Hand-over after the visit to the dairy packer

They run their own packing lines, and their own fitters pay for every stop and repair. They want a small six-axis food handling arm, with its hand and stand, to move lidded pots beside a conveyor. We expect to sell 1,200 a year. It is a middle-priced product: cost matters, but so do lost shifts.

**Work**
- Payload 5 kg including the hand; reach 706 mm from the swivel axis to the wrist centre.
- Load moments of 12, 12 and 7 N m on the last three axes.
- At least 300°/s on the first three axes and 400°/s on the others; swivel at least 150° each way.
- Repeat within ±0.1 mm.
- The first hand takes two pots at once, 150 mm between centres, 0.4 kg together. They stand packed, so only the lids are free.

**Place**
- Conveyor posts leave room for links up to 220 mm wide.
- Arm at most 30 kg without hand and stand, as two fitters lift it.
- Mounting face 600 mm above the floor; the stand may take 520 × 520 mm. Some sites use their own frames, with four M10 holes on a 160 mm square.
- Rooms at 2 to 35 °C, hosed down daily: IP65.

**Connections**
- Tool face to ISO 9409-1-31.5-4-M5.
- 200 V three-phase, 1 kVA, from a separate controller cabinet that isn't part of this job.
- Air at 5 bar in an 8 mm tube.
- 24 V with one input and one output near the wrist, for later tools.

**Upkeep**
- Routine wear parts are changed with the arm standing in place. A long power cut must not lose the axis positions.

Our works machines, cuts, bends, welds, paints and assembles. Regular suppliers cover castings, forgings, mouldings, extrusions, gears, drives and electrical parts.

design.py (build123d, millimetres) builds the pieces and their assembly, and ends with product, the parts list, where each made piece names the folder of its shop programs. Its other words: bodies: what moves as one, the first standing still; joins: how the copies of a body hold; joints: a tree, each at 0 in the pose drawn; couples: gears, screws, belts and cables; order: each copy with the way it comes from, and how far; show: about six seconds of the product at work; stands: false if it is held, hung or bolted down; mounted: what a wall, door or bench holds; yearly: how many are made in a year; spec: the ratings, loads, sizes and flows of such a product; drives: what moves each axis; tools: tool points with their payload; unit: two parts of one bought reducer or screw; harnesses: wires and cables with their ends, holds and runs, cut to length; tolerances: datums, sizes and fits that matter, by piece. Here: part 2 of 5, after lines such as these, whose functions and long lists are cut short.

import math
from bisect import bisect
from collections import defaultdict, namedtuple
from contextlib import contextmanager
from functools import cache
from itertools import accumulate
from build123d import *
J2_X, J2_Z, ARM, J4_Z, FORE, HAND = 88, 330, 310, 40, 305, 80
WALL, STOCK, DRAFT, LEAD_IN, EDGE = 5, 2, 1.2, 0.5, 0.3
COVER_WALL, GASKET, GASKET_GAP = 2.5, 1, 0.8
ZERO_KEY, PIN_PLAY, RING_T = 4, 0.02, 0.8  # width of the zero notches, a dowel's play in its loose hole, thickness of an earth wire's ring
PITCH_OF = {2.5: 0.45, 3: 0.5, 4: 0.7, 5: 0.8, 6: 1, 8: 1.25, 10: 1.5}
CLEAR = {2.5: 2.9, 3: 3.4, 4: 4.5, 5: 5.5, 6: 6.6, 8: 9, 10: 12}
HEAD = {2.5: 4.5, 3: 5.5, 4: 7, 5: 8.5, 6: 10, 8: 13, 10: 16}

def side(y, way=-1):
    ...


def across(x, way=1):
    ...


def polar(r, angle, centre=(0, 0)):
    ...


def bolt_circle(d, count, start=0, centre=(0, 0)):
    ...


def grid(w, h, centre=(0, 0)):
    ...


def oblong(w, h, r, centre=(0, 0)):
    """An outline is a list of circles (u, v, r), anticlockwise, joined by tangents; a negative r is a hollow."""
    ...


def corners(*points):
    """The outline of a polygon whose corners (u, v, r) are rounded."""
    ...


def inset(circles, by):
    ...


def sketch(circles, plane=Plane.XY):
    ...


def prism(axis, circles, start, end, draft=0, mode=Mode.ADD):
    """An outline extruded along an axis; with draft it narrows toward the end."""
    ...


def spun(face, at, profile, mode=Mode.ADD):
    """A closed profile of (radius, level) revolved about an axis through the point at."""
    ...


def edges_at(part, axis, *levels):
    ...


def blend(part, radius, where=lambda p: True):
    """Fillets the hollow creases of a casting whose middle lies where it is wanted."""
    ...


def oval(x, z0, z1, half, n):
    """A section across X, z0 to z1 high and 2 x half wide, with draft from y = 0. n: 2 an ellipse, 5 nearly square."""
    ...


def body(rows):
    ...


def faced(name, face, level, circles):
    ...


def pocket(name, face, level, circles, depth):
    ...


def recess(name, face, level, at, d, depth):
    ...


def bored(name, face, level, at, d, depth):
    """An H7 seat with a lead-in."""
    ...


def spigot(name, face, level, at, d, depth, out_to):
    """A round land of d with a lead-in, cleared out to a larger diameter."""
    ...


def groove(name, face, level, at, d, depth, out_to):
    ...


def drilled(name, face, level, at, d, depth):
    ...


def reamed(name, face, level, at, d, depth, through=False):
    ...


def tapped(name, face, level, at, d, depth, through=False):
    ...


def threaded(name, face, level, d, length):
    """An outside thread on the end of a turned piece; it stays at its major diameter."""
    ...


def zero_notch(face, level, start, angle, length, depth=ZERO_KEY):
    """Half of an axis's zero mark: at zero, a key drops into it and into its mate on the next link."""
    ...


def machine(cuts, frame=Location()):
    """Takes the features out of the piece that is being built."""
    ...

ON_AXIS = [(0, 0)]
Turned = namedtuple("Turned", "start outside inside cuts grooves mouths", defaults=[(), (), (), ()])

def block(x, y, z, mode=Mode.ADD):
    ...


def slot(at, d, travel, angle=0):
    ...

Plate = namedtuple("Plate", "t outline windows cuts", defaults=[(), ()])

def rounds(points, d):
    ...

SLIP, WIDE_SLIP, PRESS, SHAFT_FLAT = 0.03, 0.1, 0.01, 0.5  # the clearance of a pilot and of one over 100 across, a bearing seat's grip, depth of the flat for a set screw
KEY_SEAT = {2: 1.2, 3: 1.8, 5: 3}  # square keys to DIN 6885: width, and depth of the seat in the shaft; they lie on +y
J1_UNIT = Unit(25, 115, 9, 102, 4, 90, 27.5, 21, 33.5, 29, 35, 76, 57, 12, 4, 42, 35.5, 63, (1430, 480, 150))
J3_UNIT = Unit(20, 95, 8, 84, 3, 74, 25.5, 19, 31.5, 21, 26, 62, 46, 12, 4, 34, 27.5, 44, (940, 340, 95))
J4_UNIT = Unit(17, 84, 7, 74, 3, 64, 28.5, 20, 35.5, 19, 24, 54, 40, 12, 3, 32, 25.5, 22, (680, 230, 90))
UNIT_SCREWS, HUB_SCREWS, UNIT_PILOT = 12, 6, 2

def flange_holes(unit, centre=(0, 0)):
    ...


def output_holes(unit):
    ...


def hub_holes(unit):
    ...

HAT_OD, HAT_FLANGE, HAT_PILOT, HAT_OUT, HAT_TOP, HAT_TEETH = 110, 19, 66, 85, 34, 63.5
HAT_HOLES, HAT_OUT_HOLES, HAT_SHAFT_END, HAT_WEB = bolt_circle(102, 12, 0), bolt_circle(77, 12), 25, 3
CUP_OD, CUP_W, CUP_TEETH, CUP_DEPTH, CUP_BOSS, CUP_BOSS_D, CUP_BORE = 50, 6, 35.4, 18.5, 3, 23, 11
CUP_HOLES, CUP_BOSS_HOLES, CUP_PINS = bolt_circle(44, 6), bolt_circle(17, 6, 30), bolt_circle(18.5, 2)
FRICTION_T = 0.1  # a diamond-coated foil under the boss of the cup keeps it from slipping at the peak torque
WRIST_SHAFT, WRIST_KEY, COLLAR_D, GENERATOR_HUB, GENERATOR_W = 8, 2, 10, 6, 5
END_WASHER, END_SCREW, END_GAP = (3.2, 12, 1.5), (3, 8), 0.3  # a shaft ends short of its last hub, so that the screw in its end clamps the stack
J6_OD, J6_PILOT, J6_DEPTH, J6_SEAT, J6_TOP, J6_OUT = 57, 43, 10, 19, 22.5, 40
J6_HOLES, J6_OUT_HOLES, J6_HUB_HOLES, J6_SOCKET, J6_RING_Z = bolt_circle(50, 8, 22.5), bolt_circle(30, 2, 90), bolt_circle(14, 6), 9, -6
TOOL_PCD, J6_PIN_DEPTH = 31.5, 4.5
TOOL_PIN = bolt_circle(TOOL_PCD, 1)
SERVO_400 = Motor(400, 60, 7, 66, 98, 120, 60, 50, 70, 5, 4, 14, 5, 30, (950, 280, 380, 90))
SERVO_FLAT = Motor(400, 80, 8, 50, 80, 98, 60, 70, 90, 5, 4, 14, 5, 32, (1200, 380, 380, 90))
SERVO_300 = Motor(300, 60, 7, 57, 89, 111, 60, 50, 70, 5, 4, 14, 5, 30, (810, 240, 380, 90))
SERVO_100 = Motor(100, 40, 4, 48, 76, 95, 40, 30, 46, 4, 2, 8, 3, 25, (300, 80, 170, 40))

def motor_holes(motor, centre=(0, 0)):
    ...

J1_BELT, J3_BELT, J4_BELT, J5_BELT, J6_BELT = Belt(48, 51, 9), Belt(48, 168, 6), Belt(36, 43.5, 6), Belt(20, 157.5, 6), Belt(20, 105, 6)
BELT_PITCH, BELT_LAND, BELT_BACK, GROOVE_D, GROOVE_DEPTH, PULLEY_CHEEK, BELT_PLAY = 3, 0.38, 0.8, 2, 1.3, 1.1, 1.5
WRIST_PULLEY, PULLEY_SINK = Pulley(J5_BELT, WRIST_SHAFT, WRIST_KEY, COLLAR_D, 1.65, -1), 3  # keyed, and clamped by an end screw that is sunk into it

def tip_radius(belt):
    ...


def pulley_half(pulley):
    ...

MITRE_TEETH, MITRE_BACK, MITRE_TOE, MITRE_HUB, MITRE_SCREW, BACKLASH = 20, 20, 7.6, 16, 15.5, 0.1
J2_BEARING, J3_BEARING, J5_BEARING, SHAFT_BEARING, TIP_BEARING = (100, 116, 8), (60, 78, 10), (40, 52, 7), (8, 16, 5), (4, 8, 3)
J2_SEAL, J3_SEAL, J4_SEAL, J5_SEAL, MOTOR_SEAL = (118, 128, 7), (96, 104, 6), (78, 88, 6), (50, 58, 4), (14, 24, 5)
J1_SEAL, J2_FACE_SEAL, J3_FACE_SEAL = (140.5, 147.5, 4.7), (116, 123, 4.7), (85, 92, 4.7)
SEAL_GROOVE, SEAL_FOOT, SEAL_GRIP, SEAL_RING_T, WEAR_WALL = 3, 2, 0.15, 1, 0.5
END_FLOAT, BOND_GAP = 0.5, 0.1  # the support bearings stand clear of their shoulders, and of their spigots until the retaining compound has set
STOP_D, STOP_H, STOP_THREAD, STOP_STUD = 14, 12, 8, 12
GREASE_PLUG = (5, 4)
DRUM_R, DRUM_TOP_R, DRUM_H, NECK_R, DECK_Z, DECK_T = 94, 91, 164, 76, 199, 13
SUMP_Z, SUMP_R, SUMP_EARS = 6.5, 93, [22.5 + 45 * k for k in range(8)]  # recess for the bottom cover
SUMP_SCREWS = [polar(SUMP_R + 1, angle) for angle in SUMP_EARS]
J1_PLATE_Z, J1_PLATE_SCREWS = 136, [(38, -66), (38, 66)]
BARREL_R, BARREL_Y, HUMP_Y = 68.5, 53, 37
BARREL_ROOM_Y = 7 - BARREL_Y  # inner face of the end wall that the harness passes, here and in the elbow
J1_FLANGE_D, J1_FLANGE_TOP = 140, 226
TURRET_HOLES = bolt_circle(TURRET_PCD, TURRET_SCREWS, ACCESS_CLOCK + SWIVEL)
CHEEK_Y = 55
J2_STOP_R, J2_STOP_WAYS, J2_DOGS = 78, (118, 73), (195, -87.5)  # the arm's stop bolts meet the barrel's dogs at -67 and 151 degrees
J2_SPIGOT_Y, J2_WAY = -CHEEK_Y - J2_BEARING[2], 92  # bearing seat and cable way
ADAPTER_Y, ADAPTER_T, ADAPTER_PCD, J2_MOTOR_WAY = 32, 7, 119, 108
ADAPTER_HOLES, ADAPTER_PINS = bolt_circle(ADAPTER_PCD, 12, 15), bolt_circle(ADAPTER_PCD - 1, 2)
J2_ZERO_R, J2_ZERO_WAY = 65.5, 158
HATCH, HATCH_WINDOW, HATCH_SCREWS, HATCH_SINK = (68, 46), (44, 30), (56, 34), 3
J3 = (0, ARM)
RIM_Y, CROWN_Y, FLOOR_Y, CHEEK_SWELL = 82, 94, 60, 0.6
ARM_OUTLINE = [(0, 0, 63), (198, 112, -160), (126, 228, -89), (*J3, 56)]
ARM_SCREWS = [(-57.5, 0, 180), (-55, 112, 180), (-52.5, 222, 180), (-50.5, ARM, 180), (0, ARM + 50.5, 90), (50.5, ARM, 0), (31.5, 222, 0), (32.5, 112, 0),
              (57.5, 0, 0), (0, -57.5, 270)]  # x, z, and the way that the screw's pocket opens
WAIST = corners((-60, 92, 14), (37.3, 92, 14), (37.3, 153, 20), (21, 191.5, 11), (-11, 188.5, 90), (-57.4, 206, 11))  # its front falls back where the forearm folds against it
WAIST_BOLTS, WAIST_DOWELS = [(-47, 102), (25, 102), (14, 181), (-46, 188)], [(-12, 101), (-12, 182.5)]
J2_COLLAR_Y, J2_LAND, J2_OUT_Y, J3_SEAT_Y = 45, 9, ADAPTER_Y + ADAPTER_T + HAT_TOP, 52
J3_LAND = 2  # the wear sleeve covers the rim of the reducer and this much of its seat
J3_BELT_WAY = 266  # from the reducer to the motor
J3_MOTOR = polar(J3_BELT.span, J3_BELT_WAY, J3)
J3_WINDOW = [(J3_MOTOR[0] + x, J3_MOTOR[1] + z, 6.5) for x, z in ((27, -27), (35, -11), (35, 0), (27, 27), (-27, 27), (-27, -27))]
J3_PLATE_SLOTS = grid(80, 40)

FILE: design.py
J3_PLATE_SCREWS = [polar(v, J3_BELT_WAY + 90, polar(u, J3_BELT_WAY, J3_MOTOR)) for u, v in J3_PLATE_SLOTS]
J2_STOPS, TIE_MOUNTS = [polar(J2_STOP_R, angle) for angle in J2_STOP_WAYS], [(-12, 116), (-12, 136)]
SCALLOP, SCALLOP_DEPTH = [(38, 211, 16), (56, 166, 16)], 7  # the forearm's covers fold into both cheeks here
SCALLOP_LAND = inset(SCALLOP, -WALL - 1), CHEEK_Y + SCALLOP_DEPTH + WALL
J3_STOP_R, J3_STOP_SINK, J3_DOG = 95, 5, 70  # a dog on the elbow meets this bolt at 192 degrees
J3_STOP, J3_BUFFER_X, J3_BUFFER = (0, ARM - J3_STOP_R), 40, (20, 118)  # the folded forearm meets the second bolt at -71 degrees
J2_STOP_TOP, J3_STOP_TOP = 69, CHEEK_Y + J3_STOP_SINK + STOP_STUD  # where the bosses of the stop bolts end under the cover
LOCK_LUG, LOCK_LUG_R, LOCK_LUG_T, LOCK_SINK = (-63, 54), 11, 15, 4  # for the shipping lock of J2; a sunk screw keeps its thread clean
J3_ZERO_R, J3_ZERO_WAY = 54, 99  # the notch faces the lug on the elbow
J2_GREASE_PORTS, ARM_EARTH = [(0, 0), (0, 25)], (-40, 171)  # inlet and outlet, and the earth screw
LOWER_ARM_CUTS = [
    faced("cover rim", "+Y", RIM_Y, inset(ARM_OUTLINE, -3)),
    pocket("motor plate seat", "+Y", FLOOR_Y + 7, oblong(74, 104, 8, J3_MOTOR), 7),
    pocket("motor window", "+Y", FLOOR_Y + 3, J3_WINDOW, 14),
    tapped("cover screws", "+Y", RIM_Y, [p[:2] for p in ARM_SCREWS], 4, 8),
    tapped("motor plate screws", "+Y", FLOOR_Y, J3_PLATE_SCREWS, 5, 10, True),
    drilled("J2 output screws", "+Y", RIM_Y, HAT_OUT_HOLES, CLEAR[4], RIM_Y - J2_OUT_Y),
    tapped("grease ports", "+Y", RIM_Y, J2_GREASE_PORTS, 6, RIM_Y - J2_OUT_Y + STOCK, True),
    faced("joint face", "-Y", -CHEEK_Y, inset(WAIST, -3)),
    faced("J2 collar", "-Y", J2_COLLAR_Y, [(0, 0, 64)]),
    faced("J3 seat", "-Y", J3_SEAT_Y, [(*J3, 52)]),
    spigot("J3 sleeve land", "-Y", J3_SEAT_Y, [J3], J3_UNIT.od, J3_LAND, J3_SEAL[1]),
    spigot("seal land", "-Y", J2_COLLAR_Y, ON_AXIS, J2_SEAL[0] - 2 * WEAR_WALL, J2_LAND, 126),
    pocket("scallop", "-Y", CHEEK_Y, SCALLOP, SCALLOP_DEPTH),
    recess("stop bolt seat", "-Y", CHEEK_Y, [J3_STOP], 25, J3_STOP_SINK),
    recess("shipping lock seat", "-Y", CHEEK_Y, [LOCK_LUG], 10, LOCK_SINK),
    recess("reducer room", "-Y", J2_COLLAR_Y, ON_AXIS, HAT_OD + 2, 18),
    bored("J2 output pilot", "-Y", J2_COLLAR_Y + 18, ON_AXIS, HAT_OUT, J2_OUT_Y - J2_COLLAR_Y - 18),
    bored("J3 reducer seat", "-Y", J3_SEAT_Y, [J3], J3_UNIT.body, 13),
    tapped("J3 reducer screws", "-Y", J3_SEAT_Y, flange_holes(J3_UNIT, J3), 3, 7.5),
    tapped("support screws", "-Y", -CHEEK_Y, WAIST_BOLTS, 6, 14),
    reamed("dowels", "-Y", -CHEEK_Y, WAIST_DOWELS, 5, 7),
]
BUFFER_CUTS = [recess("buffer seat", "+X", J3_BUFFER_X + 3, [J3_BUFFER], 30, 3), tapped("buffer", "+X", J3_BUFFER_X, [J3_BUFFER], STOP_THREAD, 9, True)]
LOWER_ARM_DEEP_HOLES = [tapped("J2 stop bolts", "-Y", CHEEK_Y, J2_STOPS, STOP_THREAD, STOP_STUD + 2, True),
                        tapped("J3 stop bolt", "-Y", CHEEK_Y + J3_STOP_SINK, [J3_STOP], STOP_THREAD, STOP_STUD, True),
                        tapped("shipping lock", "-Y", CHEEK_Y + LOCK_SINK, [LOCK_LUG], 5, 7.5)]
SUPPORT_CUTS = [
    faced("cover rim", "-Y", -RIM_Y, inset(ARM_OUTLINE, -3)),
    recess("screw seats", "-Y", -FLOOR_Y - 3, WAIST_BOLTS, 11, 2),
    recess("tie mount seats", "-Y", -FLOOR_Y - 3, TIE_MOUNTS, 22, 2),
    pocket("motor wire window", "-Y", -FLOOR_Y - 3, oblong(21, 44, 7, (14.5, 144)), 9),
    recess("earth seat", "-Y", -FLOOR_Y - 3, [ARM_EARTH], 16, 2),
    tapped("cover screws", "-Y", -RIM_Y, [p[:2] for p in ARM_SCREWS], 4, 8),
    faced("inner face", "+Y", -CHEEK_Y, inset(ARM_OUTLINE, -3)),
    bored("J2 bearing seat", "+Y", -CHEEK_Y, ON_AXIS, J2_BEARING[1] - 3 * PRESS, J2_BEARING[2]),
    recess("J2 cable way", "+Y", -CHEEK_Y - J2_BEARING[2], ON_AXIS, J2_BEARING[1] - 5, 1.5),
    bored("J3 bearing seat", "+Y", -CHEEK_Y, [J3], J3_BEARING[1] - 3 * PRESS, J3_BEARING[2]),
    recess("J3 cable way", "+Y", -CHEEK_Y - J3_BEARING[2], [J3], J3_BEARING[1] - 6, 4),
    pocket("scallop", "+Y", -CHEEK_Y, SCALLOP, SCALLOP_DEPTH),
    zero_notch("+Y", -CHEEK_Y, polar(J2_ZERO_R, J2_ZERO_WAY), J2_ZERO_WAY, 5),
    zero_notch("+Y", -CHEEK_Y, polar(J3_ZERO_R, J3_ZERO_WAY, J3), J3_ZERO_WAY, 4),
    drilled("support screws", "+Y", -CHEEK_Y, WAIST_BOLTS, CLEAR[6], 7),
    reamed("dowels", "+Y", -CHEEK_Y, WAIST_DOWELS, 5 + PIN_PLAY, 9, True),
    tapped("tie mount and earth screws", "+Y", -CHEEK_Y, [*TIE_MOUNTS, ARM_EARTH], 4, 6, True),
]


def tray(way, lands):
    """The hollow of a cheek, less the bosses of the cover screws and the raised lands (outline, height)."""
    with BuildPart() as room:
        prism("Y", inset(ARM_OUTLINE, WALL), way * (RIM_Y + STOCK), way * FLOOR_Y, 2)
        fillet(edges_at(room, "Y", way * FLOOR_Y), 3)
        for x, z, out in ARM_SCREWS:
            prism("Y", slot(polar(3, out, (x, z)), 12, 6, out), way * (FLOOR_Y - 1), way * (RIM_Y + STOCK + 1), 2, Mode.SUBTRACT)
        for outline, top in lands:
            prism("Y", outline, way * (FLOOR_Y - 1), way * top, 10, Mode.SUBTRACT)
    return room.part


@cache
def lower_arm_outside():
    with BuildPart() as arm:
        prism("Y", inset(ARM_OUTLINE, -CHEEK_SWELL), CHEEK_Y, RIM_Y + STOCK, DRAFT)
        with BuildPart() as lug:
            prism("Y", [(*LOCK_LUG, LOCK_LUG_R), (*polar(20, 0, LOCK_LUG), 2 * LOCK_LUG_R)], CHEEK_Y, CHEEK_Y + LOCK_LUG_T, 3)
            fillet(edges_at(lug, "Y", CHEEK_Y + LOCK_LUG_T), 3)
        prism("Y", WAIST, CHEEK_Y, -CHEEK_Y - STOCK, 1)
        prism("Y", oblong(12, 20, 4, (J3_BUFFER_X - 4, J3_BUFFER[1])), CHEEK_Y, J3_BUFFER[0] - 10, 1)
        prism("Y", [(0, 0, J2_SEAL[0] / 2 + STOCK)], CHEEK_Y, J2_COLLAR_Y - STOCK, DRAFT)
        prism("Y", [(*J3, J3_UNIT.od / 2 + STOCK)], CHEEK_Y, J3_SEAT_Y - STOCK, 3)
        lands = [([(0, 0, 64)], 68), ([(0, 0, 51)], RIM_Y + 3), ([(*J3, 60)], 64), (oblong(130, 108, 5, (0, J3_MOTOR[1])), FLOOR_Y + STOCK),
                 SCALLOP_LAND, ([(*J3_STOP, 18)], FLOOR_Y + WALL), ([(*J3_STOP, 11)], J3_STOP_TOP)]
        add(tray(1, lands + [(slot(polar(7, out, p), 19, 14, out), J2_STOP_TOP) for p, out in zip(J2_STOPS, (180, 0))]), mode=Mode.SUBTRACT)
        for end in (48, 65):
            prism("Y", [(*J3, J3_UNIT.body / 2 - STOCK)], CHEEK_Y, end, -2, Mode.SUBTRACT)
    return arm.part


@cache
def lower_arm_room():
    start, end = FLOOR_Y - 10, -CHEEK_Y - STOCK
    with BuildPart() as room:
        prism("Y", inset(WAIST, WALL), start, end, 1)
        for (x, z), out, d in zip(WAIST_BOLTS + WAIST_DOWELS, (225, 315, 45, 120, 270, 90), (13, 13, 13, 13, 11, 11)):
            prism("Y", slot(polar(5, out, (x, z)), d, 10, out), end - 1, end + 24, 2, Mode.SUBTRACT)
    return room.part


@cache
def lower_arm_hub_room():
    with BuildPart() as room:
        spun("+Y", (0, 0), [(0, J2_COLLAR_Y - STOCK), (54, J2_COLLAR_Y - STOCK), (53, 61), (40.5, 61), (40, J2_OUT_Y - STOCK), (0, J2_OUT_Y - STOCK)])
    return room.part


@cache
def make_lower_arm():
    with BuildPart() as arm:
        add(lower_arm_outside())
        add([lower_arm_room(), lower_arm_hub_room()], mode=Mode.SUBTRACT)
        machine(LOWER_ARM_CUTS + BUFFER_CUTS + LOWER_ARM_DEEP_HOLES)
    return arm.part


@cache
def arm_support_outside():
    with BuildPart() as support:
        prism("Y", inset(ARM_OUTLINE, -CHEEK_SWELL), STOCK - CHEEK_Y, -RIM_Y - STOCK, DRAFT)
        add(tray(-1, [([(0, 0, 64)], 68), ([(0, ARM + 12, 60)], 68), (oblong(130, 108, 5, (0, 146)), FLOOR_Y + 2.5), SCALLOP_LAND]), mode=Mode.SUBTRACT)
        prism("Y", [(0, 0, 50.5)], -69, -50, 2, Mode.SUBTRACT)
        prism("Y", [(*J3, 34)], -69, -50, 2, Mode.SUBTRACT)
    return support.part


@cache
def make_arm_support():
    with BuildPart() as support:
        add(arm_support_outside())
        machine(SUPPORT_CUTS)
    return support.part


# ================================================================ elbow: on the J3 axis, x along the forearm
J4 = (0, J4_Z)
ELBOW_BACK, ELBOW_R, NOSE_R, NOSE_X = -58, 57, 49, 81
ELBOW_JOINT = (-42, 91, 48, 4.5)  # z0, z1, half width and fullness where the cover meets the housing
ELBOW_ROWS = [(ELBOW_BACK, *ELBOW_JOINT), (-28, -47, 99, 50, 4.5), (4, -45, 102, 50, 4.4), (36, -28, 99, 49, 3.6), (68, -7, 87, 47, 2)]
ELBOW_COVER_ROWS = [(ELBOW_BACK - GASKET_GAP, *ELBOW_JOINT), (-73, -36, 84, 47, 4.5), (-86, -29, 74, 45, 4.5), (-96, -22, 61, 41, 4.5), (-101, -13, 48, 33, 4.2)]
ELBOW_SCREWS = [(y, z, out) for (y, z), out in zip(grid(72, 102, (0, 24.5)), (315, 45, 135, 225))]
ELBOW_WINDOW = corners(*[(y, z, 3.5) for y, z in ((-28, -37.5), (28, -37.5), (28, -17), (36, -17), (36, 33), (6.5, 33), (6.5, 47), (42, 47), (42, 66), (28, 66), (28, 84),
                                                  (-28, 84), (-28, 66), (-42, 66), (-42, -8.5), (-28, -8.5))])  # with lugs for two cable brackets
ELBOW_BRACKETS, ELBOW_EARTH = [(-34, -13.5), (13, J4_Z)], (30, J4_Z)
J4_ZERO_R, ELBOW_DIMPLE, ELBOW_DIMPLE_Z = 47.5, (2, -35), 95.5
ELBOW_BOSSES = [(-28, 60), (9, 66)]  # on both sides of the zeroing lug
J3_SPIGOT_Y, J3_OUT_Y, J3_WALL, J3_WAY = -CHEEK_Y - J3_BEARING[2], J3_SEAT_Y - J3_UNIT.top, 8, 54.5
J4_SEAT_X, J4_PLATE_X, J4_BELT_WAY = 64, 17, 266
J4_MOTOR = polar(J4_BELT.span, J4_BELT_WAY, J4)
J4_PLATE_SLOTS = [(26.5, -11), (26.5, 11)]
J4_PLATE_SCREWS = [polar(v, J4_BELT_WAY + 90, polar(u, J4_BELT_WAY, J4_MOTOR)) for u, v in J4_PLATE_SLOTS]
ELBOW_TOP, PORT_Z, USER_PORT, AIR_PORTS, PORT_THREAD = max(row[2] for row in ELBOW_ROWS), 90, (-43, 12), [(-22, 19), (-28, -6)], 12
PITCH_OF[PORT_THREAD] = 1
ELBOW_CUTS = [
    faced("drive end", "+Y", BARREL_Y, [(0, 0, ELBOW_R + 2)]),
    bored("seal seat", "+Y", BARREL_Y, ON_AXIS, J3_SEAL[1], 8),
    recess("flange room", "+Y", BARREL_Y - 8, ON_AXIS, J3_UNIT.od + 3, 5),
    recess("reducer room", "+Y", BARREL_Y - 13, ON_AXIS, J3_UNIT.body + 3, 5),
    bored("J3 output pilot", "+Y", J3_OUT_Y + UNIT_PILOT, ON_AXIS, J3_UNIT.out, UNIT_PILOT),
    recess("shaft room", "+Y", J3_OUT_Y, ON_AXIS, J3_UNIT.shaft + 4, 2),
    drilled("J3 output screws", "+Y", J3_OUT_Y, output_holes(J3_UNIT), CLEAR[4], J3_WALL + STOCK),
    faced("cable end", "-Y", J3_SPIGOT_Y, [(0, 0, 38)]),
    spigot("bearing seat", "-Y", J3_SPIGOT_Y, ON_AXIS, J3_BEARING[0] - BOND_GAP, J3_BEARING[2] + END_FLOAT, 76),
    groove("barrel end", "-Y", -CHEEK_Y - 1, ON_AXIS, J3_BEARING[0] + 5, CHEEK_Y + 1 - BARREL_Y, 2 * ELBOW_R + 2),
    groove("face seal groove", "-Y", -BARREL_Y, ON_AXIS, J3_FACE_SEAL[0], SEAL_GROOVE, J3_FACE_SEAL[1]),
    zero_notch("-Y", -BARREL_Y, polar(J3_ZERO_R, J3_ZERO_WAY), J3_ZERO_WAY, 22, 3),
    bored("cable bush seat", "-Y", J3_SPIGOT_Y, ON_AXIS, J3_WAY, 20),
    recess("screw seat", "-Y", J3_OUT_Y - J3_WALL - 3, ON_AXIS, J3_WAY - 0.8, 3),
    faced("nose", "+X", NOSE_X, [(*J4, NOSE_R + 2)]),
    bored("seal seat", "+X", NOSE_X, [J4], J4_SEAL[1], J4_SEAL[2]),
    recess("flange room", "+X", NOSE_X - J4_SEAL[2], [J4], J4_UNIT.od + 1.5, NOSE_X - J4_SEAL[2] - J4_SEAT_X),
    bored("J4 reducer seat", "+X", J4_SEAT_X, [J4], J4_UNIT.body, J4_UNIT.depth + 1),
    zero_notch("+X", NOSE_X, (-J4_ZERO_R, J4_Z), 180, 3),
    tapped("J4 reducer screws", "+X", J4_SEAT_X, flange_holes(J4_UNIT, J4), 3, 6.5),
    faced("cover face", "-X", ELBOW_BACK, oblong(104, 142, 10, (0, 24.5))),
    pocket("window", "-X", ELBOW_BACK, ELBOW_WINDOW, 9),
    pocket("motor plate seat", "-X", J4_PLATE_X - 3, oblong(50, 20, 7.5, (-2.5, -26.3)), 3),
    tapped("cover screws", "-X", ELBOW_BACK, [p[:2] for p in ELBOW_SCREWS], 4, 10),
    tapped("bracket screws", "-X", ELBOW_BACK, ELBOW_BRACKETS, 3, 8, True),
    tapped("earth screw", "-X", ELBOW_BACK, [ELBOW_EARTH], 4, 8, True),
    pocket("port seat", "+Z", ELBOW_TOP, [(*p, 12.5) for p in (USER_PORT, *AIR_PORTS[::-1])], ELBOW_TOP - PORT_Z),  # it takes a socket wrench, and drains to the rear
    recess("outlet reliefs", "+Z", ELBOW_TOP, [polar(17, 0, p) for p in AIR_PORTS], 18, 3.5),  # the fittings lie low, to pass the waist of the lower arm
    recess("dimple", "+Z", ELBOW_TOP, [ELBOW_DIMPLE], 8, ELBOW_TOP - ELBOW_DIMPLE_Z),
    tapped("ports", "+Z", PORT_Z, [USER_PORT, *AIR_PORTS], PORT_THREAD, 7, True),
]
ELBOW_DEEP_HOLES = [tapped("motor plate screws", "-X", J4_PLATE_X, J4_PLATE_SCREWS, 4, 9)]


@cache
def elbow_outside():
    end, land = BARREL_Y + STOCK, J3_BEARING[0] / 2 + 2 * STOCK
    with BuildPart() as elbow:
        extrude(Face(oval(ELBOW_BACK, *ELBOW_JOINT)), 2 * STOCK, dir=(-1, 0, 0))  # stock on the cover face, with draft
        for way in (1, -1):
            prism("Y", oblong(20, 200, 3, (ELBOW_BACK - STOCK - 10, 25)), way * 50, 0, DRAFT, Mode.SUBTRACT)
        add(body(ELBOW_ROWS))
        spun("+Y", (0, 0), [(0, end), (ELBOW_R - 1, end), (ELBOW_R, 0), (ELBOW_R - 1, -end), (land + 0.5, -end), (land, J3_SPIGOT_Y - STOCK), (0, J3_SPIGOT_Y - STOCK)])
        blend(elbow, 2.5, lambda p: p.Y > -BARREL_Y and p.X > ELBOW_BACK + 0.5)
        spun("+X", J4, [(0, 30), (NOSE_R - 4, 30), (NOSE_R, 56), (NOSE_R, NOSE_X + STOCK), (0, NOSE_X + 3 * STOCK)])
        prism("Y", slot(polar(J3_ZERO_R + 6, J3_ZERO_WAY), 14, 18, J3_ZERO_WAY), 0, 0.5 - BARREL_Y, DRAFT)  # zeroing lug
        with BuildPart() as bosses:
            for p in ELBOW_BOSSES:
                prism("Y", [(*p, 6)], -40, 1 - BARREL_Y, 5)
            fillet(edges_at(bosses, "Y", 1 - BARREL_Y), 2)
        prism("Y", [(*polar(J3_STOP_R, J3_DOG), 8)], 0, BARREL_Y, DRAFT)
        spun("+Y", (0, 0), [(0, end + 1), (47, end + 1), (46, 42), (36, 42), (35, 37), (0, 37)], Mode.SUBTRACT)
    return elbow.part


@cache
def elbow_room():
    front, near = J4_SEAT_X - 13, BARREL_ROOM_Y
    with BuildPart() as room:
        add(body([(x, z0 + WALL, z1 - WALL, half - WALL, n) for x, z0, z1, half, n in ELBOW_ROWS]))
        spun("+Y", (0, 0), [(0, 36), (ELBOW_R - WALL - 1, 36), (ELBOW_R - WALL, 0), (ELBOW_R - WALL - 1, near), (0, near)])
        block((ELBOW_BACK + 8, front - 1), (-60, 60), (-60, 110), Mode.INTERSECT)
        spun("+Y", (0, 0), [(0, 60), (ELBOW_R, 60), (ELBOW_R, 35), (43, 35), (36, J3_OUT_Y - J3_WALL - STOCK), (0, J3_OUT_Y - J3_WALL - STOCK)], Mode.SUBTRACT)
        for y, z in J4_PLATE_SCREWS:  # posts for the motor plate, on ribs; the pulley dips between them
            prism("X", [(y, z, 4.5)], J4_PLATE_X - STOCK, front, mode=Mode.SUBTRACT)
            prism("X", [(y, z, 2.5), (y, -ELBOW_R, 2.5)], J4_PLATE_X + STOCK, front, mode=Mode.SUBTRACT)
        block((ELBOW_BACK, -5), (-23, 36), (PORT_Z - 6, 110), Mode.SUBTRACT)  # lands for the ports and their reliefs
        block((ELBOW_BACK, 8), (-19, 32), (PORT_Z + 3, 110), Mode.SUBTRACT)
        throat, mouth = J4_UNIT.body / 2 - STOCK, J4_UNIT.od / 2 - STOCK
        spun("+X", J4, [(0, front - 5), (throat, front - 5), (throat, J4_SEAT_X + STOCK), (mouth, J4_SEAT_X + STOCK), (mouth, NOSE_X + STOCK), (0, NOSE_X + STOCK)])
        prism("X", oblong(50, 62, 10, (0, -2)), ELBOW_BACK - STOCK, ELBOW_BACK + 9)
    return room.part


@cache
def make_elbow_housing():
    with BuildPart() as elbow:
        add(elbow_outside())
        add(elbow_room(), mode=Mode.SUBTRACT)
        machine(ELBOW_CUTS + ELBOW_DEEP_HOLES)
    return elbow.part


# ================================================================ forearm: on the J4 axis, x from J3
J5 = (FORE, 0)
ROOT_X, ROOT_R, J4_COLLAR_X, J4_OUT_X, ROOT_WALL_X = 82, 45, 75, J4_SEAT_X + J4_UNIT.top, 96
FORE_RIM_Y, FORE_CROWN_Y, FORK_Y, FORK_X, FORE_SWELL = 46, 61, 31, 232, 5
FORE_OUTLINE = [(109, -33, 19), (*J5, 41), (109, 33, 19)]
FORE_SCREWS = [(x, way * z, way * 87) for x, z in ((109, 47.5), (175, 44), (262, 39)) for way in (1, -1)] + [(FORE + 36.8, 0, 0)]
SLEEVE_Y, SLEEVE_D, SLEEVE_FLANGE, SLEEVE_PCD = 36, 54, 66, 60
SLEEVE_HOLES, SLEEVE_PINS = bolt_circle(SLEEVE_PCD, 6, 30), bolt_circle(SLEEVE_PCD, 2, 60)
FORK_PINS = [(FORE + x, -z) for x, z in SLEEVE_PINS]
FORE_EARTH = (212, 31)  # on a post under the left cover
FORE_TIE, FORE_TIE_Y = (182, 31), 6  # post for the tie mount, far from J4 so that the harness has a long way to twist in
WRIST_PLATE_Y, WRIST_PLATE_SLOTS = 40, [(12, 31), (-12, -31)]
FORK_CAP, J4_TUBE_SEAT = (47, 5), 15.5


def wrist_plate_screws(belt, way):
    return [(FORE - belt.span - u, way * v) for u, v in WRIST_PLATE_SLOTS]


def forearm_side_cuts(face, way, belt):
    return [
        faced("cover rim", face, way * FORE_RIM_Y, inset(FORE_OUTLINE, -3)),
        pocket("root screw seat", face, way * FORE_RIM_Y, oblong(16, 62, 6.5, (ROOT_WALL_X + 8, 0)), FORE_RIM_Y),
        recess("sleeve flange seat", face, way * FORE_RIM_Y, [J5], SLEEVE_FLANGE + 1, FORE_RIM_Y - SLEEVE_Y),
        recess("motor plate seats", face, way * (WRIST_PLATE_Y + 3), wrist_plate_screws(belt, way), 14, 3),
        tapped("cover screws", face, way * FORE_RIM_Y, [p[:2] for p in FORE_SCREWS], 3, 6),
        tapped("sleeve screws", face, way * SLEEVE_Y, [(FORE + x, z) for x, z in SLEEVE_HOLES], 3, SLEEVE_Y - FORK_Y, True),
        tapped("motor plate screws", face, way * WRIST_PLATE_Y, wrist_plate_screws(belt, way), 4, 8),
    ]

FOREARM_CUTS = [
    *forearm_side_cuts("+Y", 1, J5_BELT),
    *forearm_side_cuts("-Y", -1, J6_BELT),
    reamed("sleeve pins", "+Y", SLEEVE_Y, FORK_PINS, 3, SLEEVE_Y - FORK_Y, True),
    recess("earth seat", "+Y", WRIST_PLATE_Y + 3, [FORE_EARTH], 14, 3),
    tapped("earth screw", "+Y", WRIST_PLATE_Y, [FORE_EARTH], 4, 8),
    recess("tie mount seat", "+Y", FORE_TIE_Y + STOCK, [FORE_TIE], 14, STOCK),
    bored("both fork seats", "-Y", -SLEEVE_Y, [J5], SLEEVE_D, 2 * SLEEVE_Y + 1),
    faced("collar", "-X", J4_COLLAR_X, [(0, 0, ROOT_R + 2)]),
    spigot("seal land", "-X", J4_COLLAR_X, ON_AXIS, J4_SEAL[0] - 2 * WEAR_WALL, ROOT_X - J4_COLLAR_X, 2 * ROOT_R + 4),
    zero_notch("-X", ROOT_X, (-J4_ZERO_R, 0), 180, 3),
    recess("reducer room", "-X", J4_COLLAR_X, ON_AXIS, J4_UNIT.body + 3, ROOT_X - J4_COLLAR_X),
    bored("J4 output pilot", "-X", ROOT_X, ON_AXIS, J4_UNIT.out, UNIT_PILOT),
    recess("shaft room", "-X", J4_OUT_X, ON_AXIS, J4_UNIT.shaft + 4, 2),
    bored("tube seat", "-X", J4_OUT_X + 2, ON_AXIS, J4_TUBE_SEAT, 11),
    drilled("J4 output screws", "-X", J4_OUT_X, output_holes(J4_UNIT), CLEAR[3], ROOT_WALL_X - J4_OUT_X),
    recess("driver way", "+X", FORK_X + 1, ON_AXIS, FORK_CAP[0], WALL + 4),
    zero_notch("+X", FORE + 45, (-FORK_Y - 4, 0), 0, 5),
]
FOREARM_DEEP_HOLES = [tapped("tie mount screw", "+Y", FORE_TIE_Y, [FORE_TIE], 4, 7, True)]


def crowned(outline):
    end = FORE_RIM_Y + STOCK
    return Solid.make_loft([sketch(inset(outline, -swell), side(y)).outer_wire() for y, swell in ((-end, 0), (0, FORE_SWELL), (end, 0))])


@cache
def forearm_outside():
    with BuildPart() as fore:
        add(crowned(FORE_OUTLINE))
        spun("+X", (0, 0), [(0, J4_COLLAR_X - 2 * STOCK), (ROOT_R, J4_COLLAR_X - STOCK), (ROOT_R, 100), (0, 100)])
        blend(fore, 2.5)
        prism("Y", oblong(7, 12, 2, (ROOT_X + 3.5, 0)), WALL - ROOT_R, -NOSE_R, 3)  # zeroing lug
    return fore.part


def fork_gap(wall=0):
    return oblong(160, 2 * (FORK_Y + wall), 6 + wall, (FORK_X - wall + 80, 0))


@cache
def forearm_room():
    with BuildPart() as room:
        add(crowned(inset(FORE_OUTLINE, WALL)))
        block((70, ROOT_WALL_X + 1.5), (-60, 60), (-60, 60), Mode.SUBTRACT)
        prism("Z", fork_gap(WALL + 1.5), -60, 60, mode=Mode.SUBTRACT)
        for way, belt in ((1, J5_BELT), (-1, J6_BELT)):
            for x, z, out in FORE_SCREWS:
                prism("Y", slot(polar(4, out, (x, z)), 9, 8, out), way * (SLEEVE_Y - 1), way * (FORE_RIM_Y + 3), 2, Mode.SUBTRACT)
            for x, z in wrist_plate_screws(belt, way) + [FORE_EARTH] * (way > 0):
                prism("Y", [(x, z, 5.5)], way * (WRIST_PLATE_Y - 13), way * (WRIST_PLATE_Y + STOCK), mode=Mode.SUBTRACT)
                prism("Y", [(x, z, 4), (x, 1.7 * z, 4)], way * (WRIST_PLATE_Y - 12), way * (WRIST_PLATE_Y - 1), mode=Mode.SUBTRACT)
        prism("Y", [(*FORE_TIE, 6)], FORE_TIE_Y - 7, FORE_TIE_Y + STOCK, mode=Mode.SUBTRACT)
        prism("Y", slot(polar(10, 90, FORE_TIE), 8, 20, 90), FORE_TIE_Y - 6, FORE_TIE_Y - 1, mode=Mode.SUBTRACT)
        prism("Z", fork_gap(), -60, 60)
        prism("Y", [(*J5, SLEEVE_D / 2 - STOCK)], -FORE_RIM_Y, FORE_RIM_Y)
        prism("X", [(0, 0, FORK_CAP[0] / 2 - STOCK)], FORK_X - 10, FORK_X + 10)
    return room.part


@cache
def make_forearm():
    with BuildPart() as fore:
        add(forearm_outside())
        add(forearm_room(), mode=Mode.SUBTRACT)
        machine(FOREARM_CUTS + FOREARM_DEEP_HOLES)
    return fore.part


# ================================================================ wrist: on the J5 axis, x toward the flange
WRIST_R, WRIST_Y, WRIST_X, SPLINE_Y, HOLDER_D, HOLDER_T, END_PLAY = 35, 29.5, 46, 35, 22, 3, 0.2
# Each J5 shim is picked so much thicker than its measured gap: the fork springs open, and preloads the two bearings with about 80 N.
J5_SHIM, J5_PRELOAD = (40, 44, 0.5), 0.04
HOLDER_X, HOLDER_HOLES = WRIST_X - J6_DEPTH, bolt_circle(29, 4, 45)
J5_BEARING_Y, CUP_Y, CUP_WALL, CUP_PILOT = WRIST_Y - J5_SEAL[2] - J5_SHIM[2] - J5_BEARING[2], SPLINE_Y - CUP_DEPTH, 5, 1.5
CUP_SEAT_Y = CUP_Y - FRICTION_T
GEAR_PORTS, GEAR_PORT_X, CUP_PORTS = [(0, -8), (0, 8)], -32, bolt_circle(30, 2, 90)  # grease inlet and outlet of the mitre gears and of the J5 set


def wrist_side_cuts(face, way):
    return [
        faced("side", face, way * WRIST_Y, [(0, 0, WRIST_R + 2)]),
        bored("seal seat", face, way * WRIST_Y, ON_AXIS, J5_SEAL[1], J5_SEAL[2]),
        bored("bearing seat", face, way * (WRIST_Y - J5_SEAL[2]), ON_AXIS, J5_BEARING[1] - 2 * PRESS, J5_SHIM[2] + J5_BEARING[2]),
    ]


WRIST_CUTS = [
    *wrist_side_cuts("-Y", -1),
    recess("relief", "-Y", -J5_BEARING_Y, ON_AXIS, J5_BEARING[1] - 4, 1),
    zero_notch("-Y", -WRIST_Y, (WRIST_X - 8, 0), 0, 12, 3),
    recess("gear room", "-Y", 1 - J5_BEARING_Y, ON_AXIS, 28, J5_BEARING_Y - 1 + CUP_Y - CUP_WALL),
    *wrist_side_cuts("+Y", 1),
    spigot("cup pilot", "+Y", CUP_Y + CUP_PILOT, ON_AXIS, CUP_BORE - SLIP, CUP_PILOT + FRICTION_T, J5_BEARING[1] - 4),
    bored("tip bearing seat", "+Y", CUP_Y + CUP_PILOT, ON_AXIS, TIP_BEARING[1] + SLIP, TIP_BEARING[2]),
    drilled("tip bearing shoulder", "+Y", CUP_Y + CUP_PILOT, ON_AXIS, TIP_BEARING[1] - 1.2, CUP_WALL + CUP_PILOT),
    tapped("cup screws", "+Y", CUP_SEAT_Y, CUP_BOSS_HOLES, 4, CUP_WALL - FRICTION_T, True),
    reamed("cup pins", "+Y", CUP_SEAT_Y, CUP_PINS, 3, CUP_WALL - FRICTION_T, True),
    faced("nose", "+X", WRIST_X, [(0, 0, J6_OD / 2 + 2)]),
    bored("J6 reducer seat", "+X", WRIST_X, ON_AXIS, J6_PILOT, J6_DEPTH + HOLDER_T),
    bored("holder seat", "+X", HOLDER_X - HOLDER_T, ON_AXIS, HOLDER_D, 26),
    tapped("holder screws", "+X", HOLDER_X - HOLDER_T, HOLDER_HOLES, 3, 6),
    tapped("J6 reducer screws", "+X", WRIST_X, J6_HOLES, 3, 7.5),
    recess("grease port seats", "-X", -WRIST_R, GEAR_PORTS, 9, WRIST_R + GEAR_PORT_X),
    drilled("grease ways", "-X", GEAR_PORT_X, GEAR_PORTS, 3, 23),
    tapped("grease ports", "-X", GEAR_PORT_X, GEAR_PORTS, GREASE_PLUG[0], 6),
]


@cache
def wrist_outside():
    end = WRIST_Y + STOCK
    with BuildPart() as wrist:
        spun("+Y", (0, 0), [(0, end), (WRIST_R - 1, end), (WRIST_R, 0), (WRIST_R - 1, -end), (0, -end)])
        spun("+X", (0, 0), [(0, 0), (J6_OD / 2, 0), (J6_OD / 2, WRIST_X + STOCK), (0, WRIST_X + 2 * STOCK)])
        blend(wrist, 2.5)
    return wrist.part


@cache
def make_wrist_body():
    with BuildPart() as wrist:
        add(wrist_outside())
        machine(WRIST_CUTS)
    return wrist.part


# ================================================================ covers and their gaskets
Cover = namedtuple("Cover", "outline rim crown skirt border screws screw")
ARM_COVER = Cover(ARM_OUTLINE, RIM_Y, CROWN_Y, 6, 17, ARM_SCREWS, 4)
FORE_COVER = Cover(FORE_OUTLINE, FORE_RIM_Y, FORE_CROWN_Y, 7, 11, FORE_SCREWS, 3)
SCREW_SEAT = GASKET_GAP + COVER_WALL


def dome(cover, way, wall=0):
    """A side cover's body, or with wall its hollow: an upright skirt, a sloping border and a flat crown."""
    start, rise = way * (cover.rim + GASKET_GAP - bool(wall)), cover.crown - cover.rim - cover.skirt
    with BuildPart() as shell:
        prism("Y", inset(cover.outline, wall), start, way * (cover.crown - wall), 3)
        crown = shell.faces().sort_by(Axis.Y)[-1 if way > 0 else 0]
        chamfer(crown.edges(), cover.border - 0.7 * wall, rise * (1 - 0.7 * wall / cover.border), reference=crown)
        fillet([e for e in shell.edges() if abs((e @ 0).Y - (e @ 1).Y) < 0.05 and abs((e @ 0).Y - start) > 1], 6 - wall)
    return shell.part


def screw_pockets(axis, screws, screw, rim, top, wall=0):
    """Sinks the screws into a cover; with wall, takes their bosses out of its hollow."""
    way = math.copysign(1, top - rim)
    floor = rim + way * (-1 if wall else SCREW_SEAT)
    d = HEAD[screw] + 1.5 + 2 * wall + 2 * abs(top - floor) * math.tan(math.radians(2))
    for u, v, out in screws:
        prism(axis, slot(polar(8, out, (u, v)), d, 16, out), top, floor, 2, Mode.SUBTRACT)
        if not wall:
            prism(axis, [(u, v, CLEAR[screw] / 2 + 0.15)], floor, rim, 2, Mode.SUBTRACT)


def side_cover_outside(cover, way):
    with BuildPart() as shell:
        add(dome(cover, way))
        screw_pockets("Y", cover.screws, cover.screw, way * cover.rim, way * (cover.crown + 1))
    return shell.part


def side_cover_room(cover, way):
    with BuildPart() as room:
        add(dome(cover, way, COVER_WALL))
        screw_pockets("Y", cover.screws, cover.screw, way * cover.rim, way * cover.crown, 1.5)
    return room.part


def side_cover(cover, way):
    with BuildPart() as shell:
        add(side_cover_outside(cover, way))
        add(side_cover_room(cover, way), mode=Mode.SUBTRACT)
    return shell.part


@cache
def make_arm_belt_cover():
    return side_cover(ARM_COVER, 1)


@cache
def make_arm_cable_cover():
    return side_cover(ARM_COVER, -1)


@cache
def make_forearm_cover():
    return side_cover(FORE_COVER, 1)


def elbow_cover_outside():
    with BuildPart() as shell:
        add(body(ELBOW_COVER_ROWS))
        screw_pockets("X", ELBOW_SCREWS, 4, ELBOW_BACK, ELBOW_COVER_ROWS[-1][0] + 3)
    return shell.part


def elbow_cover_room():
    shifts = [(1, 1.05), (0.6, 1), (1, 0.95), (1.8, 0.8), (COVER_WALL, 0.5)]  # forward, and inward in walls
    with BuildPart() as room:
        add(body([(x + on, z0 + k * COVER_WALL, z1 - k * COVER_WALL, half - k * COVER_WALL, n) for (x, z0, z1, half, n), (on, k) in zip(ELBOW_COVER_ROWS, shifts)]))
        screw_pockets("X", ELBOW_SCREWS, 4, ELBOW_BACK, ELBOW_COVER_ROWS[-1][0] + 3, 1.3)
    return room.part


@cache
def make_elbow_cover():
    with BuildPart() as shell:
        add(elbow_cover_outside())
        add(elbow_cover_room(), mode=Mode.SUBTRACT)
    return shell.part


def gasket(outer, inner, screws, screw):
    with BuildPart() as sheet:
        with BuildSketch():
            add(outer)
            with BuildSketch(mode=Mode.SUBTRACT):
                add(inner)
                for u, v, out in screws:
                    add(sketch(slot(polar(4, out, (u, v)), CLEAR[screw] + 5, 8, out)), mode=Mode.SUBTRACT)
            with Locations([p[:2] for p in screws]):
                Circle(CLEAR[screw] / 2, mode=Mode.SUBTRACT)
        extrude(amount=GASKET)
    return sheet.part


@cache
def make_arm_gasket():
    return gasket(sketch(inset(ARM_OUTLINE, 0.3)), sketch(inset(ARM_OUTLINE, 4.5)), ARM_SCREWS, 4)


@cache
def make_forearm_gasket():
    return gasket(sketch(FORE_OUTLINE), sketch(inset(FORE_OUTLINE, 4)), FORE_SCREWS, 3)


@cache
def make_elbow_gasket():
    z0, z1, half, n = ELBOW_JOINT
    outer, inner = (across(0).to_local_coords(Face(oval(0, z0 + by, z1 - by, half - by, n))) for by in (0, 4))
    return gasket(outer, inner, ELBOW_SCREWS, 4)


# ================================================================ turned pieces
J1_FLANGE_T, J1_TUBE_SEAT = J1_FLANGE_TOP - DECK_Z - J1_UNIT.top, 25
J1_HUB_D, J1_HUB_T, J1_RIM_DROP, J1_TUBE_Z, J1_TUBE_WALL = 108, 17.5, 6, 11, 4  # the thick hub and rim carry the arm's overturning moment
J1_FLANGE = Turned(-J1_RIM_DROP, [(J1_FLANGE_D - WIDE_SLIP, J1_FLANGE_T), (J1_HUB_D, J1_HUB_T)],
                   [(J1_UNIT.body + 3, -UNIT_PILOT), (J1_UNIT.out, 0), (J1_UNIT.shaft + 3, J1_TUBE_Z), (J1_TUBE_SEAT, J1_TUBE_Z + J1_TUBE_WALL), (J1_TUBE_SEAT + 3, J1_HUB_T)],
                   [drilled("output screws", "+Z", J1_HUB_T, output_holes(J1_UNIT), CLEAR[4], J1_HUB_T),
                    drilled("turret screws", "+Z", J1_FLANGE_T, TURRET_HOLES, CLEAR[5], J1_FLANGE_T + J1_RIM_DROP)])
BARB, BARB_L, BARB_PLAY, CAST_PLAY = 0.35, 2, 0.2, 0.3


def cable_tube(length, d, bore, seat_d, wall, mouths):
    """It is tight in a wall: its shoulder lies on one side, and its barb snaps out on the other. The harness glides over its round mouths."""
    neck = wall + BARB_PLAY
    return Turned(-length, [(d, 0), (seat_d + 2 * BARB, neck + BARB_L)], [(bore, neck + BARB_L)], (), [(seat_d + 0.05, 0, neck)], mouths)


J1_TUBE = cable_tube(91, 27, 22, J1_TUBE_SEAT, J1_TUBE_WALL, (2, 1.5))
J4_TUBE = cable_tube(72, 17.6, 13, J4_TUBE_SEAT, ROOT_WALL_X - J4_OUT_X - 2, (1.8, 1.2))
# The collars of the two bushes stand out beyond the arm support's bores, and so keep the harness off those edges too.
J2_BUSH = cable_tube(6, 97, 88, J2_WAY, BARREL_ROOM_Y - J2_SPIGOT_Y + CAST_PLAY, (4, 2))
J3_BUSH = cable_tube(4, 62, 50, J3_WAY, BARREL_ROOM_Y - J3_SPIGOT_Y + CAST_PLAY, (5, 2))
ADAPTER_RING_Z, MOTOR_SEAL_Z = ADAPTER_T + 2.5, 3.5
ADAPTER = Turned(0, [(J2_SEAL[1] - WIDE_SLIP, ADAPTER_T), (HAT_PILOT - SLIP, 12)], [(SERVO_FLAT.pilot, 3), (MOTOR_SEAL[1], MOTOR_SEAL_Z + MOTOR_SEAL[2]), (20, 12)],
                 [drilled("turret screws", "+Z", ADAPTER_T, ADAPTER_HOLES, CLEAR[4], ADAPTER_T), tapped("reducer screws", "+Z", ADAPTER_T, HAT_HOLES, 4, ADAPTER_T, True),
                  tapped("motor screws", "+Z", ADAPTER_T, motor_holes(SERVO_FLAT), 5, ADAPTER_T, True), reamed("pins", "+Z", ADAPTER_T, ADAPTER_PINS, 5 + PIN_PLAY, ADAPTER_T, True)],
                 [(HAT_PILOT - 2.4, ADAPTER_RING_Z - 1, 2)])

# Pulleys on the hollow units: z = 0 is the end of the input shaft.
RingPulley = namedtuple("RingPulley", "unit belt web collar")
J1_RING, J3_RING, J4_RING = RingPulley(J1_UNIT, J1_BELT, 11.5, 3), RingPulley(J3_UNIT, J3_BELT, 4, 4.5), RingPulley(J4_UNIT, J4_BELT, 9, 3)


def ring_teeth(pulley):
    return -pulley.web, pulley.belt.width + BELT_PLAY - pulley.web


def ring_blank(pulley):
    d = round(2 * tip_radius(pulley.belt), 2)
    return Turned(-pulley.web, [(d, ring_teeth(pulley)[1]), (round(d + 3), pulley.collar)], [(pulley.unit.bore, 0), (pulley.unit.hub, pulley.collar)],
                  [drilled("hub screws", "-Z", -pulley.web, hub_holes(pulley.unit), CLEAR[3], pulley.web)])


# The wrist's turned pieces: z is the distance from the wrist centre.
WRIST_BELT_Y, BLOCK_Y, COLLAR_END, GEAR_SHIM = 52.5, SPLINE_Y + CUP_W, MITRE_BACK + 2, (8, 14, 0.5)  # the shims set each mitre gear's mounting distance
PULLEY_Y, PULLEY_FLOOR = WRIST_BELT_Y - pulley_half(WRIST_PULLEY) - WRIST_PULLEY.hub_length, WRIST_BELT_Y + pulley_half(WRIST_PULLEY) - PULLEY_SINK
OUTER_BEARING_Y, SHAFT_SEAT, SHAFT_WAY = PULLEY_Y - SHAFT_BEARING[2], SHAFT_BEARING[1] - PRESS, SHAFT_BEARING[1] - 2
J5_LAND = J5_SEAL[2] + 0.5
TRUNNION_PLAY = 0.02  # the trunnions slide into their bearings by hand, so that no pressing force goes through the balls
TRUNNION = [(J5_BEARING[0] - TRUNNION_PLAY, WRIST_Y - J5_SEAL[2] - J5_PRELOAD), (J5_SEAL[0] - 2 * WEAR_WALL, WRIST_Y - J5_SEAL[2] + J5_LAND), (SLEEVE_D - SLIP, SLEEVE_Y), (SLEEVE_FLANGE, SLEEVE_Y + 3)]
TRUNNION_HOLES = drilled("flange screws", "+Z", SLEEVE_Y + 3, SLEEVE_HOLES, CLEAR[3], 3)
J5_SLEEVE = Turned(J5_BEARING_Y, TRUNNION, [(37, SPLINE_Y), (CUP_OD, SLEEVE_Y + 3)],
                   [TRUNNION_HOLES, reamed("pins", "+Z", SLEEVE_Y + 3, SLEEVE_PINS, 3 + PIN_PLAY, 3, True), tapped("spline screws", "+Z", SPLINE_Y, CUP_HOLES, 3, 5.8)])
J5_BLOCK = Turned(BLOCK_Y - 1.5, [(53, BLOCK_Y + 3), (22, PULLEY_Y + 0.8)], [(CUP_OD, BLOCK_Y), (SHAFT_SEAT, PULLEY_Y), (SHAFT_WAY, PULLEY_Y + 0.8)],
                  [drilled("spline screws", "+Z", BLOCK_Y + 3, CUP_HOLES, CLEAR[3], 3), tapped("grease ports", "+Z", BLOCK_Y + 3, CUP_PORTS, GREASE_PLUG[0], 3, True)])
# The shoulders of each mitre shaft's two bearings stand closer than its spacer is long, so that the end screw can't load the balls; the gear's thrust seats the near one.
SHOULDER_PLAY, SHOULDER_BAND, SPACER_BAND = 0.05, 0.02, 0.01
NEAR_SHOULDER = COLLAR_END + SHAFT_BEARING[2]
FAR_SHOULDERS = {"J6 cartridge": OUTER_BEARING_Y - SHOULDER_PLAY, "J6 bearing holder": HOLDER_X - SHAFT_BEARING[2] - SHOULDER_PLAY}
J6_CARTRIDGE = Turned(J5_BEARING_Y, TRUNNION + [(23, PULLEY_Y)],
                      [(MITRE_HUB + 3, COLLAR_END), (SHAFT_SEAT, NEAR_SHOULDER), (SHAFT_WAY, FAR_SHOULDERS["J6 cartridge"]), (SHAFT_SEAT, PULLEY_Y)], [TRUNNION_HOLES])
HOLDER_RING_X, HOLDER_FLANGE = 29, 35  # its O-ring parts the two greases; its flange lies clear inside the reducer's pilot
J6_HOLDER = Turned(COLLAR_END, [(HOLDER_D - PRESS, HOLDER_X - HOLDER_T), (HOLDER_FLANGE, HOLDER_X)],
                   [(SHAFT_SEAT, NEAR_SHOULDER), (SHAFT_WAY, FAR_SHOULDERS["J6 bearing holder"]), (SHAFT_SEAT, HOLDER_X)],
                   [drilled("flange screws", "+Z", HOLDER_X, HOLDER_HOLES, CLEAR[3], HOLDER_T)], [(HOLDER_D - 2.4, HOLDER_RING_X - 1, 2)])
JOURNAL, J5_COLLAR_Y, J6_GENERATOR_X = WRIST_SHAFT - PRESS, SPLINE_Y - GENERATOR_HUB, HOLDER_X + GENERATOR_HUB
GEAR_KEY, PULLEY_KEY, J5_GENERATOR_KEY, J6_GENERATOR_KEY = (MITRE_SCREW - 1, 8), (PULLEY_Y + 4, 6), (SPLINE_Y - 1, 8), (J6_GENERATOR_X - 1, 8)  # middle and length
SPACERS = {"J5 spacer": (SPLINE_Y + GENERATOR_W, OUTER_BEARING_Y), "Cross shaft spacer": (COLLAR_END + SHAFT_BEARING[2], OUTER_BEARING_Y),
           "J6 spacer": (COLLAR_END + SHAFT_BEARING[2], HOLDER_X - SHAFT_BEARING[2])}  # from and to; they carry the end screw's force past the balls


def wrist_shaft(start, steps, stack_end, keys):
    """Its steps up to the collar, and then a journal for the stack that the end screw clamps against that collar."""
    seats = [pocket("key seat", "+Y", WRIST_SHAFT / 2, slot((0, z), WRIST_KEY, length - WRIST_KEY, 90), KEY_SEAT[WRIST_KEY]) for z, length in keys]
    return Turned(start, [*steps, (JOURNAL, stack_end - END_GAP)], (), [*seats, tapped("end screw", "+Z", stack_end - END_GAP, ON_AXIS, END_SCREW[0], END_SCREW[1] - 0.5)])


GEAR_END = [(JOURNAL, MITRE_BACK + GEAR_SHIM[2]), (COLLAR_D, COLLAR_END)]
J5_SHAFT = wrist_shaft(CUP_Y + CUP_PILOT - TIP_BEARING[2], [(TIP_BEARING[0] - PRESS, CUP_Y + CUP_PILOT + END_PLAY), (6, J5_COLLAR_Y - 2), (COLLAR_D, J5_COLLAR_Y)],
                       PULLEY_FLOOR, [J5_GENERATOR_KEY, PULLEY_KEY])
J6_CROSS_SHAFT = wrist_shaft(MITRE_TOE, GEAR_END, PULLEY_FLOOR, [GEAR_KEY, PULLEY_KEY])
J6_SHAFT = wrist_shaft(MITRE_TOE, GEAR_END, J6_GENERATOR_X + GENERATOR_W, [GEAR_KEY, J6_GENERATOR_KEY])

# Tool flange to ISO 9409-1-31.5-4-M5: z = 0 is its face.
FLANGE_T, TOOL_HOLES, TOOL_BORE, FLANGE_SINK = HAND - WRIST_X - J6_TOP, bolt_circle(TOOL_PCD, 4, 45), 20, 4.5
TOOL_BORE_DEPTH = 8  # five for the tool's pilot, over the heads of the hub screws
TOOL_FLANGE = Turned(-FLANGE_T - 3, [(J6_SOCKET - SLIP, -FLANGE_T), (40 - 2 * PRESS, 0)], [(6, -TOOL_BORE_DEPTH), (TOOL_BORE, 0)],
                     [recess("screw heads", "+Z", 0, J6_OUT_HOLES, 7.5, FLANGE_SINK), drilled("output screws", "+Z", -FLANGE_SINK, J6_OUT_HOLES, CLEAR[4], FLANGE_T - FLANGE_SINK),
                      drilled("hub screws", "+Z", -TOOL_BORE_DEPTH, J6_HUB_HOLES, CLEAR[3], FLANGE_T - TOOL_BORE_DEPTH),
                      tapped("tool screws", "+Z", 0, TOOL_HOLES, 5, FLANGE_T, True), reamed("pin hole", "+Z", 0, TOOL_PIN, 5, FLANGE_T, True)])

# ================================================================ suction hand: z runs down from the tool flange, x along the cross bar
# The hand is for two light pots: its cups are rated 0.5 kg together at full speed. The arm's 5 kg are the flange's rating.
UNION_L, HAND_PLATE_T, POST_L, BAR_T, STEM_L, STEM_SHANK, HAND_PIN_DEPTH, HAND_PILOT = 32, 6, 48, 8, 62, 18, 7, 12
POSTS, STEMS, BAR_Z = [(-48, 0), (48, 0)], [(-75, 0), (75, 0)], UNION_L + HAND_PLATE_T + POST_L
HAND_POST = Turned(0, [(14, POST_L)], (), [tapped("upper screw", "-Z", 0, ON_AXIS, 5, 12), tapped("lower screw", "+Z", POST_L, ON_AXIS, 5, 12)])
SUCTION_STEM = Turned(-STEM_SHANK, [(10, 0), (14, STEM_L)], [(4.2, STEM_L)],
                      [threaded("nut", "-Z", -STEM_SHANK, 10, 13), tapped("fitting", "-Z", -STEM_SHANK, ON_AXIS, 5, 7), tapped("cup", "+Z", STEM_L, ON_AXIS, 5, 7)])
EJECTOR_Z = BAR_Z + BAR_T - STEM_SHANK
HAND_PLATE = Plate(HAND_PLATE_T, oblong(116, 50, 8), rounds(TOOL_HOLES + POSTS, CLEAR[5]),
                   [reamed("pilot", "+Z", HAND_PLATE_T, ON_AXIS, HAND_PILOT, HAND_PLATE_T, True), reamed("pin", "+Z", HAND_PLATE_T, TOOL_PIN, 5 + PIN_PLAY, HAND_PLATE_T, True)])
CROSS_BAR = Plate(BAR_T, oblong(174, 26, 6), rounds(POSTS, 6) + rounds(STEMS, 10.3))

# ================================================================ plates and brackets
PILOT_PLAY, TENSION = 0.3, 4  # a motor's pilot in its plate, and the travel of the slots that tension a belt
PLATE_T, SMALL_PLATE_T = 5, 4
WASHER_M5, WASHER_M6 = (5.3, 10, 1), (6.4, 12, 1.6)  # ISO 7089, over the slots of the J3 and J1 motor plates


def motor_plate(motor, t, outline, slots, screw, centre=(0, 0)):
    return Plate(t, outline, rounds([centre], motor.pilot + PILOT_PLAY) + [slot(p, CLEAR[screw], TENSION) for p in slots],
                 [tapped("motor screws", "+Z", t, motor_holes(motor, centre), motor.screw, t, True)])


J1_PLATE = motor_plate(SERVO_400, PLATE_T, [(x, way * y, r) for way in (-1, 1) for x, y, r in ((23, 69, 5), (38, 66, 7.5), (72.5, 21.5, 9.5))[::-way]], J1_PLATE_SCREWS, 6, (J1_BELT.span, 0))
J3_PLATE = motor_plate(SERVO_300, PLATE_T, oblong(96, 64, 6), J3_PLATE_SLOTS, 5)
J4_PLATE = motor_plate(SERVO_100, SMALL_PLATE_T, [(x * way, y, 5) for way in (1, -1) for x, y in ((12, -28), (17, -17), (17, 17))[::way]], [], 4)
J4_PLATE.windows.extend(slot((v, -u), CLEAR[4], TENSION, 90) for u, v in J4_PLATE_SLOTS)
WRIST_PLATE = motor_plate(SERVO_100, SMALL_PLATE_T, oblong(44, 73, 6), WRIST_PLATE_SLOTS, 4)
J1_SEAL_RING, J2_SEAL_RING, J3_SEAL_RING = (Plate(SEAL_RING_T, [(0, 0, outer / 2)], rounds(ON_AXIS, bore))
                                            for bore, outer in ((J1_FLANGE_D + 1, 2 * NECK_R), (J2_BEARING[1] + 1, 126), (J3_FACE_SEAL[0], 97)))
TURRET_COVER = Plate(2, oblong(*HATCH, 6), rounds(grid(*HATCH_SCREWS), CLEAR[3]))
TURRET_GASKET = Plate(GASKET, TURRET_COVER.outline, TURRET_COVER.windows + [oblong(*HATCH_WINDOW, 6.5)])
SUMP_OUTLINE = [c for a in SUMP_EARS for c in ((*polar(SUMP_R + 1, a - 5.2), -2), (*polar(SUMP_R + 1, a), 6), (*polar(SUMP_R + 1, a + 5.2), -2), (0, 0, SUMP_R - 1.5))]
BOTTOM_COVER = Plate(2, SUMP_OUTLINE, rounds(SUMP_SCREWS, CLEAR[3]))
BOTTOM_GASKET = Plate(GASKET, SUMP_OUTLINE, BOTTOM_COVER.windows + rounds(ON_AXIS, 2 * SUMP_R - 14))
PANEL_T, MAIN_SOCKETS, SOCKET_SCREWS, SOCKET_WINDOW = 3, [(-25, 62), (25, 62)], (32, 83), (35, 61)
BASE_USER_PORT, BASE_AIR_PORT, SPARE_PORTS = (3, 168), (-36, 164), [(-36, 139), (33, 168)]
BASE_PORTS = [BASE_USER_PORT, BASE_AIR_PORT, *SPARE_PORTS]
PANEL_BRACKET_AT, BATTERY_AT, BATTERY_SCREWS, BOARD_AT, BOARD_SCREWS = (-8, 135), (0, 115), [(-31, 0), (31, 0)], (28, 141), (28, 26)
# All screws in the connector plate go into closed nuts and standoffs that are clinched into it, so that no hole passes its gasket.
CLINCH_D, STANDOFF_H, CLINCH_THREAD = {3: 5.4, 4: 7.1}, 6, 6.5
SOCKET_NUTS = [q for p in MAIN_SOCKETS for q in grid(*SOCKET_SCREWS, p)]
STANDOFFS = {3: grid(*BOARD_SCREWS, BOARD_AT) + [(y, BATTERY_AT[1]) for y, _ in BATTERY_SCREWS], 4: [PANEL_BRACKET_AT]}
